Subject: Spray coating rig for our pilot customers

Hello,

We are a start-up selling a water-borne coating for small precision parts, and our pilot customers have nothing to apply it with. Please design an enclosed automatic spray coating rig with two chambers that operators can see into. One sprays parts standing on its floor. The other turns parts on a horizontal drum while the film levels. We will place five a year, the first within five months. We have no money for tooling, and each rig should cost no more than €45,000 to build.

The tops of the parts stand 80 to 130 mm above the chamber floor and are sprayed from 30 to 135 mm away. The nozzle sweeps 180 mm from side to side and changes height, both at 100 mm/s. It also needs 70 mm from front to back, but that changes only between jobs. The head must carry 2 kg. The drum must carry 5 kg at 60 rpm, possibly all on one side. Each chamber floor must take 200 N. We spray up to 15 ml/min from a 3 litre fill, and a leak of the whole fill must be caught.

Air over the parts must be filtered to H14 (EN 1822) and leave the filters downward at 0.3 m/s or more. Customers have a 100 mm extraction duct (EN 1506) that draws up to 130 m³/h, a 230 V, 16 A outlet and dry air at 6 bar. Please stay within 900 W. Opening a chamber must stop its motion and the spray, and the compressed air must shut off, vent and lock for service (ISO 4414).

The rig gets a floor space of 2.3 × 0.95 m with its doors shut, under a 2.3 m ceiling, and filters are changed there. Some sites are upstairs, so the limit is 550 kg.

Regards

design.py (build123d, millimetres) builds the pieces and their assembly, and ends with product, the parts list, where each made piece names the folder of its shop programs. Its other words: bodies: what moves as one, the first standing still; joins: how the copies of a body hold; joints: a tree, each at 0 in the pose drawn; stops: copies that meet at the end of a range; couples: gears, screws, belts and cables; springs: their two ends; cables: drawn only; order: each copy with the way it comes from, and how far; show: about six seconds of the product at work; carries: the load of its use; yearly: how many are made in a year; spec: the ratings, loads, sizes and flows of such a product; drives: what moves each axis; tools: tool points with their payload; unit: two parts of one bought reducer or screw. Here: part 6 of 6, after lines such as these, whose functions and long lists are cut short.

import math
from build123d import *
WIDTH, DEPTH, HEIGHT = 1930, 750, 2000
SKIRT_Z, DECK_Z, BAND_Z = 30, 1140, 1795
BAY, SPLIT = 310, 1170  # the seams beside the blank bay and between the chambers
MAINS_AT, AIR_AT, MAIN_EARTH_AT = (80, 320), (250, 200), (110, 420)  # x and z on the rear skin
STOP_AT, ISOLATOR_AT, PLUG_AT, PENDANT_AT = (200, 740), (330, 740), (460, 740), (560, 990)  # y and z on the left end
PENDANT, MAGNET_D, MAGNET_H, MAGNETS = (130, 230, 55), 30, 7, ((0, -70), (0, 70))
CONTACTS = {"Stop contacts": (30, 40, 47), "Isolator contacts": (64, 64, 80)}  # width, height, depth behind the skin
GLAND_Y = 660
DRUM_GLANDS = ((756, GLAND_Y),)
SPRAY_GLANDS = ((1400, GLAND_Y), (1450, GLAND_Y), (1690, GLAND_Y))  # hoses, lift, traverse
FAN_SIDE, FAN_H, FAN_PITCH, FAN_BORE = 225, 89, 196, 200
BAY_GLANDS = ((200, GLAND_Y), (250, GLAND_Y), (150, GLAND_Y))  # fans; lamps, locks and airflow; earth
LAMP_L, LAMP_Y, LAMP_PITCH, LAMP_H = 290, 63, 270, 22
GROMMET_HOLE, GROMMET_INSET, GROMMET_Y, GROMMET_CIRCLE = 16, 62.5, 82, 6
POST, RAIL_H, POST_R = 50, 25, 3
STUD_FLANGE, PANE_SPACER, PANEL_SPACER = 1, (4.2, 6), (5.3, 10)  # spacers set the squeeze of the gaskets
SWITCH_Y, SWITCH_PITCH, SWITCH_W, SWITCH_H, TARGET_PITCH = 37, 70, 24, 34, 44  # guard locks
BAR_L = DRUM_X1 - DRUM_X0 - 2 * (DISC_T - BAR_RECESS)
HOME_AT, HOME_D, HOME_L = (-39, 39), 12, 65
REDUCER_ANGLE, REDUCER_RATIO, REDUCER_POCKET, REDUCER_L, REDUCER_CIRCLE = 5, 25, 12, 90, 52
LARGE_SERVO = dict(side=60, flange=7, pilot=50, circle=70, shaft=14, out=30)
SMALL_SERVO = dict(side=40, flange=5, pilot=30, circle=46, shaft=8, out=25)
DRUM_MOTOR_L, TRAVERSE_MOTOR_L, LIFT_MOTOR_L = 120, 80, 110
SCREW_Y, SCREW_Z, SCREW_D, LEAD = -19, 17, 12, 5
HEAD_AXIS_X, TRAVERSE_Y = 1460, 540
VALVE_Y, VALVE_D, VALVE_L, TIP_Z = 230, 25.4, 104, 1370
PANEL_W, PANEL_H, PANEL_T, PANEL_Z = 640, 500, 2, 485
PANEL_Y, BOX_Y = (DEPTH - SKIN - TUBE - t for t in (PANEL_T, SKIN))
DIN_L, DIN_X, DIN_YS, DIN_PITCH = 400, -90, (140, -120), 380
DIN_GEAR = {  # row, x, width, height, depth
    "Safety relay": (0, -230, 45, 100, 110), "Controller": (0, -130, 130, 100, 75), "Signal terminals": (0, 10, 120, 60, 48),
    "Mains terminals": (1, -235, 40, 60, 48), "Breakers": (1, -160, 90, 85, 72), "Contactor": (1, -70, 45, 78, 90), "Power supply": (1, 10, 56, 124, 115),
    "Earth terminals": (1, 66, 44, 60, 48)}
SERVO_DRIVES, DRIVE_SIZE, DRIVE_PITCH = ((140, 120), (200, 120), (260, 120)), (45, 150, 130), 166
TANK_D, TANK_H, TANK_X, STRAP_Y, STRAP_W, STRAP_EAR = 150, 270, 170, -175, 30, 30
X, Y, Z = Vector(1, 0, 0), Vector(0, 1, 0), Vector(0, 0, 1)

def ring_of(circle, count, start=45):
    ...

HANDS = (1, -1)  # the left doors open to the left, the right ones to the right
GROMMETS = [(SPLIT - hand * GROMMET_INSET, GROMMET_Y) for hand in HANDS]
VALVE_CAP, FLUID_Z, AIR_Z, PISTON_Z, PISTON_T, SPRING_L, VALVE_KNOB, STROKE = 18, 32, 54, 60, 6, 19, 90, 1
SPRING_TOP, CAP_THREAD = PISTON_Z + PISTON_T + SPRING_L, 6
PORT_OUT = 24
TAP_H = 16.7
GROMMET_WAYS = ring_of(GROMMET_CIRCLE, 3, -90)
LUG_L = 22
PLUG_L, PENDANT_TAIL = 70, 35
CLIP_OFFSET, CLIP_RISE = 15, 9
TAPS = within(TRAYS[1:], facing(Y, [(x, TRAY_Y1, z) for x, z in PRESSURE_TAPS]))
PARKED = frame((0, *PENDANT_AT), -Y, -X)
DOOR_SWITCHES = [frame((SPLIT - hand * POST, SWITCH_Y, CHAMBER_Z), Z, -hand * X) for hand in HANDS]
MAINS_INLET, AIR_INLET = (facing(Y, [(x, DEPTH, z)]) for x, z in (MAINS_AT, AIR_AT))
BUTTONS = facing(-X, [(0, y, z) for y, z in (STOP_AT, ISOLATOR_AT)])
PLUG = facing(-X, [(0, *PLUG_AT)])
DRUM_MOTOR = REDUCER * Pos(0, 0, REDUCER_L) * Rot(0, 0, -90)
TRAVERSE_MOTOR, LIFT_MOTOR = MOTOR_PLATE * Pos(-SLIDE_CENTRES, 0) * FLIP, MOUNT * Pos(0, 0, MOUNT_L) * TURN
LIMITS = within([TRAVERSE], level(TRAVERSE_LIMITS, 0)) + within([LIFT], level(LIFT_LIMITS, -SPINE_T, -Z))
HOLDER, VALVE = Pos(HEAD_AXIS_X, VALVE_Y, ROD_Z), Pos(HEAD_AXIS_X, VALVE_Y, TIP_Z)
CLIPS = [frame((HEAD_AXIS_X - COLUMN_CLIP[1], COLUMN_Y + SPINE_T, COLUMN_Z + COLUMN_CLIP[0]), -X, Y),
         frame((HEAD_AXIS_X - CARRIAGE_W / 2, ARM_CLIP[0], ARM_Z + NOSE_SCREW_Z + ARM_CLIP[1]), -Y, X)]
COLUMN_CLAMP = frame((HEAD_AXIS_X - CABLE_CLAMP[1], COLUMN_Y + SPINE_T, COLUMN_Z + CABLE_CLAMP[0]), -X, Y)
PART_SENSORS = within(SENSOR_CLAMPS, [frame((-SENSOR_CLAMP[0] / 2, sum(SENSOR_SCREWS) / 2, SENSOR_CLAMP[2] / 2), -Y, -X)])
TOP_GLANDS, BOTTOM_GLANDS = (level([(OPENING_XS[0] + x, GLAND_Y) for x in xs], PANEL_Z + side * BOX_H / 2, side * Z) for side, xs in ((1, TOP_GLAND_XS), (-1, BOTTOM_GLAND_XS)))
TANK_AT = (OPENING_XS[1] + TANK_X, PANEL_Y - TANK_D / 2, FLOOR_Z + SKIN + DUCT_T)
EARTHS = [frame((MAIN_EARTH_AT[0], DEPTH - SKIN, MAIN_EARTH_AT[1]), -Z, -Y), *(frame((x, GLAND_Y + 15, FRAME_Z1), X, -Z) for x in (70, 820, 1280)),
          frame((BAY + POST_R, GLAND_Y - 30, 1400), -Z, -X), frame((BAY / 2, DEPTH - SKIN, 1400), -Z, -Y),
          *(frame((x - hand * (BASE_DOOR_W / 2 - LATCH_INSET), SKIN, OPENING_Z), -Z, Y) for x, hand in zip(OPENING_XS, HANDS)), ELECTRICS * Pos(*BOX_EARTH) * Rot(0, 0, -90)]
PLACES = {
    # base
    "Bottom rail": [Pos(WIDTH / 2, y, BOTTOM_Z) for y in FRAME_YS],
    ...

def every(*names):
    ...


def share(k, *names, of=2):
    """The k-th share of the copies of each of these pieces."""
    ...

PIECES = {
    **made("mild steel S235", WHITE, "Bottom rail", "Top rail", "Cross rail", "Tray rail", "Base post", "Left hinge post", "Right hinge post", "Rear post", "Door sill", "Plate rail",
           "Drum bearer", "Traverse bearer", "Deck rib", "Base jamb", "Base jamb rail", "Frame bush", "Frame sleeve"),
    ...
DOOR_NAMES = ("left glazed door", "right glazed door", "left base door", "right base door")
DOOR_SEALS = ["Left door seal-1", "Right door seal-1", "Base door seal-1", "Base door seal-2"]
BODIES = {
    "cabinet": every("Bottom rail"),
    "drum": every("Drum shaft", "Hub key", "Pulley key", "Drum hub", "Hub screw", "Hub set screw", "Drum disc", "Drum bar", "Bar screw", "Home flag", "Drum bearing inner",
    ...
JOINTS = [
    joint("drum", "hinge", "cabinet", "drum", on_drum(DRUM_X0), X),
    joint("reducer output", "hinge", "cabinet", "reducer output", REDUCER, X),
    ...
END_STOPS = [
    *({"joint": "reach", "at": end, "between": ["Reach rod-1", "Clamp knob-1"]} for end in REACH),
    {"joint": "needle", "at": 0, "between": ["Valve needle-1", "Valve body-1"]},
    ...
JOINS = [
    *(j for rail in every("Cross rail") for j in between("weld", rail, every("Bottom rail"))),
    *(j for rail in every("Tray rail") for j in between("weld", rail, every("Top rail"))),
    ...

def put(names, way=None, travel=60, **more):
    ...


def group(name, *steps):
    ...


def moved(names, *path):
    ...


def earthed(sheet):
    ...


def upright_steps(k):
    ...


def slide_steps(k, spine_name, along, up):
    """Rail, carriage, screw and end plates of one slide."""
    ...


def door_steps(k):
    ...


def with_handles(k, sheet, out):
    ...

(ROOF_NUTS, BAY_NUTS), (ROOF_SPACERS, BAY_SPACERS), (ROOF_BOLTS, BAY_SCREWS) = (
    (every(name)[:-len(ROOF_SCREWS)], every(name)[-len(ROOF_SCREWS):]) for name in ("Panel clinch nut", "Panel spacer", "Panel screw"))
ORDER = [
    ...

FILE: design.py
    put("@drum unit", Z), put("Bed screw", Z),
    # traverse, column and arm
    *slide_steps(0, "Traverse bed", X, Z),
    group("traverse pulleys", put("Traverse pulley"), put("Traverse belt", in_place="wound")),
    group("traverse unit", put("@traverse bed"), put("Traverse motor plate", X), put("Motor plate screw", X), put(["Traverse motor", "Traverse motor rotor"], -X, 400),
          put("Traverse motor screw", -X, 400), put("Traverse motor nut", X),
          put("@traverse pulleys", X), put("Traverse pulley screw", -Z), put("Belt guard", X), put("Guard screw", X), put("Traverse skirt", -Y, 5), put("Skirt screw", -Y, 12),
          moved("Side skirt-1", 6 * Y, 200 * Z), put(share(0, "Side skirt screw", of=3), Y)),
    put("@traverse unit", Z), put("Traverse screw", Z), put("Traverse cover", Z), put("Traverse cover screw", Z),
    group("front cheek", put("Cheek-1"), put("Cheek dowel", Z)), group("column foot", put("Column foot"), put("Foot dowel", Z)),
    moved("@front cheek", -10 * Y, 200 * Z), moved("Cheek-2", 10 * Y, 200 * Z), put(share(0, "Cheek screw"), -Y), put(share(1, "Cheek screw"), Y),
    *slide_steps(1, "Column", Z, -Y),
    group("column unit", put("@column"), put("Column brace", Y), put("Brace screw", -Y), put("@column foot", -Z), put("Foot under screw", -Z),
          *(put(share(k, name, of=3), way) for k, way in ((1, X), (2, -X)) for name in ("Side skirt", "Side skirt screw")), put("Lift cover", -Y), put("Lift cover screw", -Y),
          put("Coupling", Z), put("Lift motor mount", Z, 80), put(["Lift motor", "Lift motor rotor"], Z), put("Lift motor screw", Z, 200), put(["Hose clip-1", "Cable clamp"], Y), put(["Clip screw-1", "Clamp screw"], Y)),
    put("@column unit", Z), put("Foot top screw", Z),
    group("left arm plate", put("Left arm plate"), put("Hose clip-2", X), put("Clip screw-2", X)),
    group("arm nose", put("Arm nose"), put("Rod bush-1", -Y), put("Rod bush-2", Y)),
    put("@left arm plate", -X), put("@arm nose", -Y), put("Right arm plate", X), put(share(0, "Arm screw"), -X), put(share(1, "Arm screw"), X),
    group("head", put("Valve holder"), put("Reach rod", Y), put("Holder set screw", X), put(["Valve body", "Valve air cap", "Valve needle", "Valve spring", "Valve knob"], -Z), put("Pinch screw", X)),
    put("@head", -Y, 200), put("Clamp knob", Z),
    # chambers
    *(group(f"window {k + 1}", put(share(k, "Window frame")), put(share(k, "Window stud"), -X)) for k in (0, 1)),
    group("chambers", put(["Chamber hinge post", "Chamber latch post-1", "Chamber post-1", "Chamber post-2", "Chamber post-4"]), put(["Chamber latch post-2", "Chamber post-3"], Z, 700),
          put(["Left chamber rail-1", "Left chamber rail-2", "Right chamber rail-1", "Right chamber rail-2"], -Y), put(["Left chamber rail-3", "Right chamber rail-3", "Left rear sill", "Right rear sill"], Y),
          put(every("Chamber side rail")[0::2], -Z), put(every("Chamber side rail")[1::2], Z), put("Bay wall", -X), put("@window 1", X, 30), put("@window 2", X),
          put(["Left rear wall", "Right rear wall"], Y), put("Chamber jamb", -Y), put(["Left jamb rail", "Right jamb rail"], -Y),
          put(share(0, "Rail sleeve"), -Z), put(share(1, "Rail sleeve"), Z), *earthed("Bay wall-1"),
          put(share(0, "Hinge rivet nut"), -Y), put(share(0, "Switch rivet nut"), -X), put(share(1, "Switch rivet nut"), X), moved("Sill rivet nut", 40 * Z, -80 * Y, 700 * Z),
          put("Window gasket", -X), put("Window pane", -X), put("Window spacer", -X), put("Window nut", -X),
          put("Door switch-1", -X), put("Door switch-2", X), put(share(0, "Switch screw"), -X), put(share(1, "Switch screw"), X)),
    put("@chambers", Z, 700),
    *(moved(every("Frame bolt")[k::2], 100 * Z, 45 * way, 700 * Z) for k, way in enumerate((Y, -Y))),
    *upright_steps(0), *upright_steps(1),
    moved("Upright foot screw", 40 * Z, -80 * Y, 700 * Z),
    # band
    *(step for k, name in enumerate(("Left shelf", "Right shelf")) for step in (
        group(name.lower(), put(name), put(share(k, "Seat bar")[::2], -Z), put(share(k, "Seat bar")[1::2], -Z), put(share(k, "Shelf clinch nut"), -Z), put(share(k, "Lamp clinch nut"), Z),
              put(share(k, "Grommet"), Z), put(share(k, "Lamp", "Airflow switch"), -Z), put(share(k, "Lamp screw"), -Z)),
        put(f"@{name.lower()}", Z))),
    group("bay end", put("Bay end"), put(BAY_NUTS, X)),
    group("canopy", put("Left hood"), put("Right hood", X), put("Bay cover", -X), put("Exhaust spigot", Y), *earthed("Bay cover-1"), put(ROOF_NUTS, -Z, 30), put("@bay end", -X), put("Hood end", X)),
    put("@canopy", Z, 900), put("Hood bolt", -Z), *(moved(bolt, -380 * Z, 300 * way, 500 * X, -900 * Y) for bolt, way in zip(every("Bay bolt"), (Y, -Y))),
    *(step for k, way in enumerate((Y, -Y)) for step in (moved(every("Canopy nut")[k:-2:2], 30 * Z, 100 * way, 300 * Z), moved(every("Canopy nut")[k - 2], 200 * Z, 100 * way, -400 * X))),
    # doors, filters, roof and rear covers
    put(["Prefilter", "Catch pan"], -Y, 900), moved("Slot cover", -30 * Z, -900 * Y), put("Thumb screw", -Y), moved("Grate", 60 * Z, -900 * Y),
    put(DOOR_SEALS, -Y), *(step for k in range(4) for step in door_steps(k)),
    put("Main filter", Z, 250), *(moved(every("Filter clamp")[k::8], 75 * Z, -40 * place.x_axis.direction, 200 * Z) for k, place in enumerate(PLACES["Filter clamp"][:8])),
    put("Filter screw", Z, 250), put("Roof gasket", Z), put(ROOF_SPACERS, Z), put("Roof panel", Z), put(ROOF_BOLTS, Z),
    put("Bay gasket", -X), put(BAY_SPACERS, -X), *with_handles(2, "Bay panel-1", -X), put(BAY_SCREWS, -X),
    *with_handles(0, "Rear cover-1", Y), *with_handles(1, "Rear cover-2", Y), put("Cover screw", Y),
    group("pendant", put("Pendant"), put("Pendant magnet", X)), put("@pendant", -X), put("Pendant plug", -X),
]


# ---------------------------------------------------------------- cables and hoses
# The ties and ducts that hold the fixed runs to the frame are left out

POWER, SIGNAL, EARTH, HOSE = "#77797d plastic", "#a9abae plastic", "#7fae2a plastic", "#dfe3e8 plastic"
TERMINAL_Y, TRUNK_Z, UNDER_Z, LOW_Z = BOX_Y - 25, 850, 135, DECK_Z + 55
LOFT_Y, LOFT_Z = DEPTH - 14, BAND_Z + 35
ROWS_Z = PANEL_Z + sum(DIN_YS) / 2  # between the two rows of gear
EARTH_LANE, BOW_Y, BOW_Z, LOOP_Z = 1100, 730, 1370, 1720
SAFETY_GLAND, *SIGNAL_GLANDS, MOTOR_GLAND = TOP_GLANDS
MAINS_GLAND, FAN_MAINS_GLAND, BONDING_GLAND = BOTTOM_GLANDS
SEVEN_WAYS = [*ring_of(11, 6), (0, 0)]
DRUM_GLAND, HOSE_GLAND, LIFT_GLAND, TRAVERSE_GLAND, FAN_GLAND, LAMP_GLAND, EARTH_GLAND = DRUM_GLANDS + SPRAY_GLANDS + BAY_GLANDS


def cable(d, finish, *way):
    """The corners of a run, each rounded. A pair (axis, value) is a straight move; a body's name says what carries the corners after it."""
    corners, body = [], "cabinet"
    for step in way:
        if isinstance(step, str):
            body = step
        elif isinstance(step, tuple) and len(step) == 2:
            corners.append((body, corners[-1][1] + step[0] * (step[1] - corners[-1][1].dot(step[0]))))
        else:
            corners.append((body, Vector(step)))
    legs = [(b - a).normalized() for (_, a), (_, b) in zip(corners, corners[1:])]
    through = [(*corners[0], legs[0])]
    for (body, corner), before, after in zip(corners[1:], legs, legs[1:]):
        back = 4 * d * math.tan(math.radians(before.get_angle(after)) / 2)
        through += [(body, corner - back * before, before), (body, corner + back * after, after)] if back > 0.5 else [(body, corner, after)]
    through.append((*corners[-1], legs[-1]))
    return {"d": d, "finish": finish, "through": [[body, list(point), list(heading)] for body, point, heading in through]}


def spot(place, x, y, z):
    return (place * Pos(x, y, z)).position


def terminal(name, across=0, side=1):
    """On the top or the underside of a device on a DIN rail."""
    return spot(PLACES[name][0], across, side * DIN_GEAR[name][3] / 2, PANEL_Y - TERMINAL_Y)


def drive_plug(k, along):
    return spot(PLACES["Servo drive"][k], along, 0, DRIVE_SIZE[2] + 12)


def to_terminal(end, z):
    return (Z, z), (end.X, end.Y, z), end


def into_box(gland, across, z):
    """At the height z to a gland of the control box, and through it."""
    mouth = gland.position + Vector(across)
    return (Z, z), (mouth.X, mouth.Y, z), mouth - 44 * gland.z_axis.direction


def boxed(gland, across, z, end):
    return *into_box(gland, across, z), end + 20 * gland.z_axis.direction, end


def to_way(way):
    """Along the trunk behind the trays, to a way of the signal terminals."""
    return boxed(SIGNAL_GLANDS[way // 7], SEVEN_WAYS[way % 7], TRUNK_Z + 4 * way + 20, terminal("Signal terminals", 5.5 * way - 57))


def to_drive(k):
    plug, way_in = drive_plug(k, 50), into_box(MOTOR_GLAND, ring_of(9, 3, 180)[k], TRUNK_Z + 9 * (k - 1))
    return *way_in, (plug.X, plug.Y - 35, way_in[-1].Z), (Z, plug.Z), plug


def over(gland, across, z):
    return gland[0] + across[0], gland[1] + across[1], z


def link(d, finish, start, end, z):
    return cable(d, finish, start, *to_terminal(end, z))


def earth_terminal(way):
    return terminal("Earth terminals", 5.5 * way - 19.25, -1)


def to_earth(way):
    return boxed(BONDING_GLAND, SEVEN_WAYS[way], UNDER_Z - 8 - 4 * way, earth_terminal(way))


def through_loft(module, way, *start):
    """Up through the grommet, back between the main filters and along the rear to the bay, so that both filters lift out freely."""
    x, y, _ = Vector(GROMMETS[module]) + Vector(GROMMET_WAYS[way])
    u, v = SEVEN_WAYS[3 * module + way]
    return cable(4, SIGNAL, *start, (x, y, start[-1].Z), (Z, LOFT_Z + v), (X, SPLIT + u), (Y, LOFT_Y + u), (X, LAMP_GLAND[0] + v), (Y, GLAND_Y + u), *to_way(7 + 3 * module + way))


def lug(k, beyond=0):
    return spot(EARTHS[k], LUG_L + beyond, 0, STUD_FLANGE + 3)


def from_column(u, v):
    """Through the column's clamp, and in a bow that has slack for the whole traverse to the gland."""
    clamp = spot(COLUMN_CLAMP, CLIP_OFFSET, 0, CLIP_RISE) + Vector(u, v)
    return clamp + 25 * Z, clamp - 45 * Z, "cabinet", (LIFT_GLAND[0] + 20 + u, BOW_Y + v, BOW_Z), over(LIFT_GLAND, (u, v), DECK_Z + 75)


def hose_run(k, port, *tail):
    """In a bow from the gland to the column, then in a loop over it and down through the arm's clip. Lift and reach draw on that loop, which sinks by up to 103."""
    u, v = ring_of(5, 3)[k]
    column, arm = (spot(clip, CLIP_OFFSET, 0, CLIP_RISE) + Vector(u, v) for clip in CLIPS)
    return (over(HOSE_GLAND, (u, v), TRUNK_Z + 8 * k), (Z, DECK_Z + 60), (HOSE_GLAND[0] + u, BOW_Y + v, BOW_Z),
            "column", column - 40 * Z, (Z, LOOP_Z), "arm", (arm.X, arm.Y, LOOP_Z), (Z, port.Z - 12 * (k < 2)), "head", *tail, port)


STOP_END, ISOLATOR_END = (spot(place, 0, 0, -depth) for place, (*_, depth) in zip(BUTTONS, CONTACTS.values()))
NEEDLE_PORT, ATOMISER_PORT, FLUID_PORT = spot(VALVE, PORT_OUT, 0, AIR_Z), spot(VALVE, -PORT_OUT, 0, AIR_Z - 6), spot(VALVE, 0, PORT_OUT, FLUID_Z)
TANK_AIR, TANK_LEVEL, TANK_FLUID = (Vector(TANK_AT) + Vector(x, 0, TANK_H + 18) for x in (-30, 0, 30))
REGULATOR, SOLENOID = PLACES["Regulator"], PLACES["Solenoid valve"]
LOCKOUT_IN, LOCKOUT_OUT = (spot(PLACES["Lockout valve"][0], 0, 20 * side, 25) for side in (-1, 1))
CABLES = [
    # mains
    cable(8, POWER, spot(MAINS_INLET[0], 0, 0, -26), (Y, 600), (160, ISOLATOR_END.Y, MAINS_AT[1]), (Z, ISOLATOR_END.Z - 12), ISOLATOR_END - 12 * Z),
    cable(8, POWER, ISOLATOR_END + 12 * Z, (X, 330), *boxed(MAINS_GLAND, (-3, 0), UNDER_Z, terminal("Mains terminals", -10, -1))),
    link(6, POWER, terminal("Mains terminals"), terminal("Breakers", -22), ROWS_Z - 50),
    link(6, POWER, terminal("Breakers", 35, -1), terminal("Contactor", 0, -1), ROWS_Z - 205),
    link(6, POWER, terminal("Breakers", 20, -1), terminal("Power supply", 0, -1), ROWS_Z - 225),
    *(cable(6, POWER, terminal("Contactor", 12 * k - 6), (Z, z), (plug.X, plug.Y - 35, z), (Z, plug.Z), plug) for k in range(3) for plug, z in [(drive_plug(k, -55), ROWS_Z - 5 - 10 * k)]),
    *(cable(6, POWER, spot(fan, 0, 0, FAN_H), (Z, 1275 - 10 * k), over(FAN_GLAND, (7 * k - 3.5, 2.5), 1275 - 10 * k),
            *boxed(FAN_MAINS_GLAND, (7 * k - 3.5, 0), UNDER_Z + 7 * k + 4, terminal("Breakers", 10 * k - 30, -1))) for k, fan in enumerate(PLACES["Fan"])),
    # earth: base, fan shelf, decks, chamber frame and canopy, the base doors with a loop at their hinges, and the control box
    cable(4, EARTH, lug(0), *boxed(MAINS_GLAND, (4.5, 0), UNDER_Z + 18, terminal("Mains terminals", 12, -1))),
    cable(4, EARTH, lug(1), lug(1, 20), *to_earth(0)),
    *(cable(4, EARTH, lug(k), lug(k, 20), (Z, TRUNK_Z - 30), (EARTH_LANE + 6 * k, GLAND_Y + 30, TRUNK_Z - 30), *to_earth(k - 1)) for k in (2, 3)),
    *(cable(4, EARTH, lug(k), lug(k, 30), over(EARTH_GLAND, (6 * k - 27, 0), 1270), *to_earth(k - 1)) for k in (4, 5)),
    *(cable(4, EARTH, door, lug(k), lug(k, 25), "cabinet", lug(k, 120) + Vector(40 * hand, 170), lug(k, 220) + 90 * Y, *to_earth(k - 1)) for k, door, hand in zip((6, 7), DOOR_NAMES[2:], HANDS)),
    cable(4, EARTH, lug(8), *to_terminal(earth_terminal(7), lug(8, 20).Z)),
    # 24 V, safety circuit and bus
    cable(5, SIGNAL, terminal("Power supply"), terminal("Signal terminals", 0, -1)),
    link(5, SIGNAL, terminal("Signal terminals", -15, -1), terminal("Safety relay", 6, -1), ROWS_Z + 35),
    link(6, SIGNAL, terminal("Signal terminals", -40, -1), terminal("Controller", 10, -1), ROWS_Z + 45),
    link(5, SIGNAL, terminal("Safety relay", 17, -1), terminal("Controller", -30, -1), ROWS_Z + 50),
    link(4, SIGNAL, terminal("Safety relay", -6, -1), terminal("Contactor", -17), ROWS_Z + 15),
    *(cable(5, SIGNAL, start, start + 25 * Z, (plug.X - 45, plug.Y - 35, start.Z + 25), (Z, plug.Z), (X, plug.X), plug) for start, plug in [(terminal("Controller", 50), drive_plug(0, -3))]),
    *(cable(5, SIGNAL, drive_plug(k, 13 - 16 * (k % 2)), (Y, drive_plug(0, 0).Y - 30), (X, drive_plug(k + 1, 0).X), drive_plug(k + 1, 13 - 16 * (k % 2))) for k in (0, 1)),
    *(cable(5, SIGNAL, start, (Z, ROWS_Z + 65), (start.X, plug.Y - 22 - 8 * k, plug.Z), (X, plug.X), plug)
      for k in range(3) for start, plug in [(terminal("Signal terminals", 52 - 7 * k, -1), drive_plug(k, -25))]),
    *(cable(d, SIGNAL, end, (X, 290 + 15 * k), (Y, GLAND_Y + 20), *boxed(SAFETY_GLAND, (8 * k - 4, 0), TRUNK_Z - 10 * k, terminal("Safety relay", 20 * k - 10)))
      for k, (d, end) in enumerate(((5, STOP_END), (7, spot(PLUG[0], 0, 0, -20))))),
    # the pendant's coiled lead is drawn plain
    cable(7, POWER, spot(PARKED, 0, -PENDANT[1] / 2 - PENDANT_TAIL, PENDANT[2] / 2), (Z, 200), (-PLUG_L - 30, PLUG_AT[0], 200), (Z, PLUG_AT[1]), spot(PLUG[0], 0, 0, PLUG_L)),
    # motors
    cable(8, POWER, spot(DRUM_MOTOR, 0, LARGE_SERVO["side"] / 2 + 12, DRUM_MOTOR_L - 18), (Y, GLAND_Y - 3), *to_drive(0)),
    cable(7, POWER, spot(TRAVERSE_MOTOR, 0, SMALL_SERVO["side"] / 2 + 8.3, TRAVERSE_MOTOR_L - 30), (X, TRAVERSE_GLAND[0] + 3), (Y, GLAND_Y), *to_drive(1)),
    cable(7, POWER, "column", spot(LIFT_MOTOR, 0, SMALL_SERVO["side"] / 2 + 12, LIFT_MOTOR_L - 18), (Y, 600), (Z, 1660), *from_column(2.5, 0), *to_drive(2)),
    # sensors, lamps and locks
    cable(3, SIGNAL, spot(PLACES["Home sensor"][0], 0, 0, -HOME_L - 7), (X, 610), (Z, LOW_Z), (Y, GLAND_Y + 4), (X, DRUM_GLAND[0] - 3), *to_way(0)),
    *(cable(3, SIGNAL, spot(sensor, 0, -26, 5.5), (Z, LOW_Z), over(gland, across, LOW_Z), *to_way(1 + k))
      for k, (sensor, gland, across) in enumerate(zip(PART_SENSORS, (DRUM_GLAND, TRAVERSE_GLAND), ((3, 4), (-3, 5))))),
    *(cable(3, SIGNAL, spot(sensor, 9, 6, 3.5), (Y, 620 + 5 * k), (Z, LOW_Z - 5), over(TRAVERSE_GLAND, (-4, 4 * k - 4), LOW_Z - 5) if k else (X, TRAVERSE_GLAND[0] - 4), *[(Y, GLAND_Y - 4)][k:], *to_way(3 + k))
      for k, sensor in enumerate(LIMITS[:2])),
    *(cable(3, SIGNAL, "column", spot(sensor, 9, 0, 7), (Y, 590 + 5 * k), (Z, 1610), *from_column(-3.3, 2 - 4 * k), *to_way(5 + k))
      for k, sensor in enumerate(LIMITS[2:])),
    *(through_loft(k, 0, *(spot(lamp, hand * (LAMP_PITCH / 2 + along), -back, 15) for along, back in ((-6, 0), (15, 0), (55, 16))))
      for k, (lamp, hand) in enumerate(zip(PLACES["Lamp"], HANDS))),
    *(through_loft(k, 1 + k, spot(lock, 0, 0, GROMMET_INSET - POST) + SWITCH_W / 2 * Y) for k, lock in enumerate(DOOR_SWITCHES)),
    *(through_loft(k, 2 - k, *(spot(switch, hand * along, 0, 25) for along in (22, 40))) for k, (switch, hand) in enumerate(zip(PLACES["Airflow switch"], HANDS))),
    *(cable(4, SIGNAL, start, *to_way(13 + k)) for k, start in enumerate(
        [*(spot(valve, 0, 60, 18) for valve in SOLENOID), spot(PLACES["Pressure switch"][0], 0, 16, 20), spot(PLACES["Filter switch"][0], 0, 35, 40), TANK_LEVEL])),
    *(cable(4, SIGNAL, spot(fan, 20, 0, FAN_H), (Z, 1256 - 6 * k), over(FAN_GLAND, (5 * k - 2.5, -4), 1256 - 6 * k), *to_way(19 + k)) for k, fan in enumerate(PLACES["Fan"])),
    # air and fluid
    cable(8, HOSE, spot(AIR_INLET[0], 0, 0, -22), (Y, 600), (380, 600, UNDER_Z + 20), (X, LOCKOUT_IN.X), LOCKOUT_IN - 75 * Z, LOCKOUT_IN),
    cable(8, HOSE, LOCKOUT_OUT, (Z, PANEL_Z), spot(REGULATOR[0], -21, 0, 25)),
    *(cable(8, HOSE, spot(a, 21, 0, 25), spot(b, -21, 0, 25)) for a, b in zip(REGULATOR, REGULATOR[1:])),
    cable(4, HOSE, spot(REGULATOR[2], 21, 0, 25), (X, spot(PLACES["Pressure switch"][0], 0, 0, 0).X), spot(PLACES["Pressure switch"][0], 0, -16, 25)),
    *(cable(4, HOSE, spot(a, 17, 20, 42), spot(a, 17, 75, 42), spot(b, 5, -50, 18), spot(b, 5, -25, 18)) for a, b in zip(REGULATOR, SOLENOID)),
    cable(4, HOSE, spot(SOLENOID[2], 0, 0, 30), (Y, TANK_AIR.Y), (X, TANK_AIR.X), TANK_AIR),
    *(cable(4, HOSE, spot(tap, 0, 0, TAP_H), (Y, port.Y), port) for tap, side in zip(TAPS, (-1, 1)) for port in [spot(PLACES["Filter switch"][0], 15 * side, 35, 20)]),
    cable(4, HOSE, spot(SOLENOID[0], 0, 0, 30), (Y, 645), (Z, TRUNK_Z), *hose_run(0, NEEDLE_PORT, NEEDLE_PORT + Vector(20, 50, -12), NEEDLE_PORT + 20 * X)),
    cable(4, HOSE, spot(SOLENOID[1], 0, 0, 30), (Y, 645), (Z, TRUNK_Z + 8), *hose_run(1, ATOMISER_PORT, ATOMISER_PORT + Vector(-20, 50, -12), ATOMISER_PORT - 20 * X)),
    cable(4, HOSE, TANK_FLUID, (Z, TRUNK_Z + 16), *hose_run(2, FLUID_PORT, FLUID_PORT + 50 * Y)),
]

product = {
    "name": "Enclosed automatic spray coating rig",
    "yearly": 5,
    "pieces": PIECES,
    "bodies": BODIES,
    "joins": JOINS,
    "joints": JOINTS,
    "stops": END_STOPS,
    "couples": [
        {"follows": "reducer output", "drive": "drum", "between": ["Reducer pulley-1", "Drum pulley-1"], "belt": "Drum belt-1"},
        {"follows": "drum rotor", "drive": "reducer output", "ratio": REDUCER_RATIO, "between": ["Reducer input-1", "Reducer output-1"], "unit": True},
        {"follows": "traverse screw", "drive": "traverse", "ratio": -360 / LEAD, "between": ["Ball screw-1", "Ball nut-1"], "unit": True},
        {"follows": "traverse rotor", "drive": "traverse screw", "between": ["Traverse pulley-2", "Traverse pulley-1"], "belt": "Traverse belt-1"},
        {"follows": "lift screw", "drive": "lift", "ratio": -360 / LEAD, "between": ["Ball screw-2", "Ball nut-2"], "unit": True},
    ],
    # Drum: 0.64 N m x 50 gives 29, and the drive limits it to 20, which is 420 N in the belt. 5 kg on one bar and speeding up ask 7.
    # Slides: 0.32 N m on a lead of 5 gives 360 N, and 100 mm/s at 1200 rpm. Needle: 4.8 bar on a piston of 18 gives 118 N, less friction.
    "drives": [
        {"joint": "drum", "by": ["Drum motor-1", "Drum motor rotor-1"], "rated": 10, "peak": 20, "speed": 360, "brake": True},
        {"joint": "traverse", "by": ["Traverse motor-1", "Traverse motor rotor-1"], "rated": 300, "peak": 900, "speed": 100},
        {"joint": "lift", "by": ["Lift motor-1", "Lift motor rotor-1"], "rated": 300, "peak": 900, "speed": 100, "brake": True},
        {"joint": "needle", "by": ["Valve body-1", "Valve needle-1"], "rated": 90, "peak": 120, "speed": 50},
        *({"joint": f"fan {k}", "by": [f"Fan-{k}", f"Fan impeller-{k}"], "rated": 0.35, "peak": 0.5, "speed": 18000} for k in (1, 2)),
    ],
    # The nozzle stands 95 to 295 over the deck: 25 to 150 over work, or its fixture, that is 70 to 145 high.
    "tools": [{"on": "Valve body-1", "at": [HEAD_AXIS_X, VALVE_Y, TIP_Z], "payload_kg": 2}, {"on": "Drum bar-1", "at": list(spot(PLACES["Drum bar"][0], 0, 0, BAR_L / 2)), "payload_kg": 5}],
    "springs": [{"copy": "Valve spring-1", "from": ["needle", [HEAD_AXIS_X, VALVE_Y, TIP_Z + PISTON_Z + PISTON_T]], "to": ["head", [HEAD_AXIS_X, VALVE_Y, TIP_Z + SPRING_TOP]]}],
    "carries": [{"on": ["Grate-1"], "newtons": 200}, {"on": ["Spray deck-1"], "newtons": 200}, {"on": ["Drum deck-1"], "newtons": 200}],
    # 230 V 16 A from the inlet, through the isolator into the sealed control box, to RCD and breakers: 10 A through the safety contactor to three servo drives (1.6 A, 5 A peak each),
    #   4 A to the two fans (1.4 A each), 2 A to the power supply. The earth core ends on its own stud beside the inlet, and goes on to the terminals.
    #   Control box, fan shelf, decks, chamber frame, canopy and base doors have a stud and a wire each; screwed covers are earthed through their screws, on masked seats.
    # 24 V 5 A from the power supply to the signal terminals: controller 0.5 A, pendant 0.25 A, safety relay and contactor coil 0.4 A, drives and two brakes 1.2 A,
    #   two guard locks 0.5 A, two lamps 0.7 A, three solenoid valves 0.4 A, sensors 0.3 A.
    # Drum, traverse and lift motor: a drive each, by one hybrid cable with power, encoder and brake cores. Each has a lead for 24 V and safe torque off, and hangs on the controller's bus.
    # Home, four limit and two part sensors, two airflow switches, filter, pressure and level switch: controller inputs, through the signal terminals.
    # Solenoid valves, lamps, guard locks and the fans' speed (0 to 10 V): controller outputs, likewise.
    # Pendant: start, stop, reset, door release and jog, by one lead to its socket. Its emergency stop and enabling switch, the stop on the cabinet and both guard locks
    #   go to the safety relay, in two channels. A stop drops the contactor, the drives' torque and the valves. The fans run on.
    #   An open glazed door drops its own chamber's drives; either one drops the spray's valves, as both chambers lie in one air loop.
    # Air at 6 bar runs from the inlet through the lockout valve and all three regulators to the pressure switch. Their outlets feed the solenoid valves of needle (5.5 bar), atomiser (2) and tank (1 to 3).
    #   Shut, that valve vents all behind it, and is locked for service (ISO 4414).
    # Fluid: from the tank to the valve, 15 ml/min at most, as the exhaust carries off 19 as vapour. It is water-borne: nothing here is rated for flammable mist.
    # Fans: 1200 m3/h at 300 Pa, from the trays through the links and up the bay; the base's room is no part of the loop. 115 leave by the exhaust, and the rest falls at 0.46 m/s.
    #   Make-up air enters the spray tray ahead of its prefilter, which holds the spray chamber near 35 Pa under the room, however loaded that filter is.
    #   The controller holds the downflow by the fans' speed, stops the spray under 0.3 m/s, and calls for a new prefilter at 100 Pa.
    "cables": CABLES,
    "order": ORDER,
    "show": [
        {"move": {"lift": -120, "traverse": 60, "drum": 90}, "seconds": 1.2},
        {"move": {"needle": STROKE}, "seconds": 0.2},
        {"move": {"traverse": -130, "drum": 270, "fan 1": 720, "fan 2": 720}, "seconds": 1.9, "steady": True},
        {"move": {"traverse": 0, "lift": -70, "drum": 400, "fan 1": 1440, "fan 2": 1440}, "seconds": 1.3, "steady": True},
        {"move": {"needle": 0}, "seconds": 0.2},
        {"move": {"lift": 40, "drum": 450, "latch 3": 90, "latch 4": 90}, "seconds": 1.1},
        {"move": {"right glazed door": 80}, "seconds": 1},
    ],
    "spec": {"size": [None, None, HEIGHT + 6], "grams": 400000, "volts": 230, "watts": 900,
             "flows": [{"of": "coating fluid", "bar": 3, "in": list(FLUID_PORT - 2 * Y), "out": list(spot(VALVE, 0, 0, 0.3)), "open": {"needle": STROKE}, "shut": {"needle": 0}, "bore": 0.1}]},
}
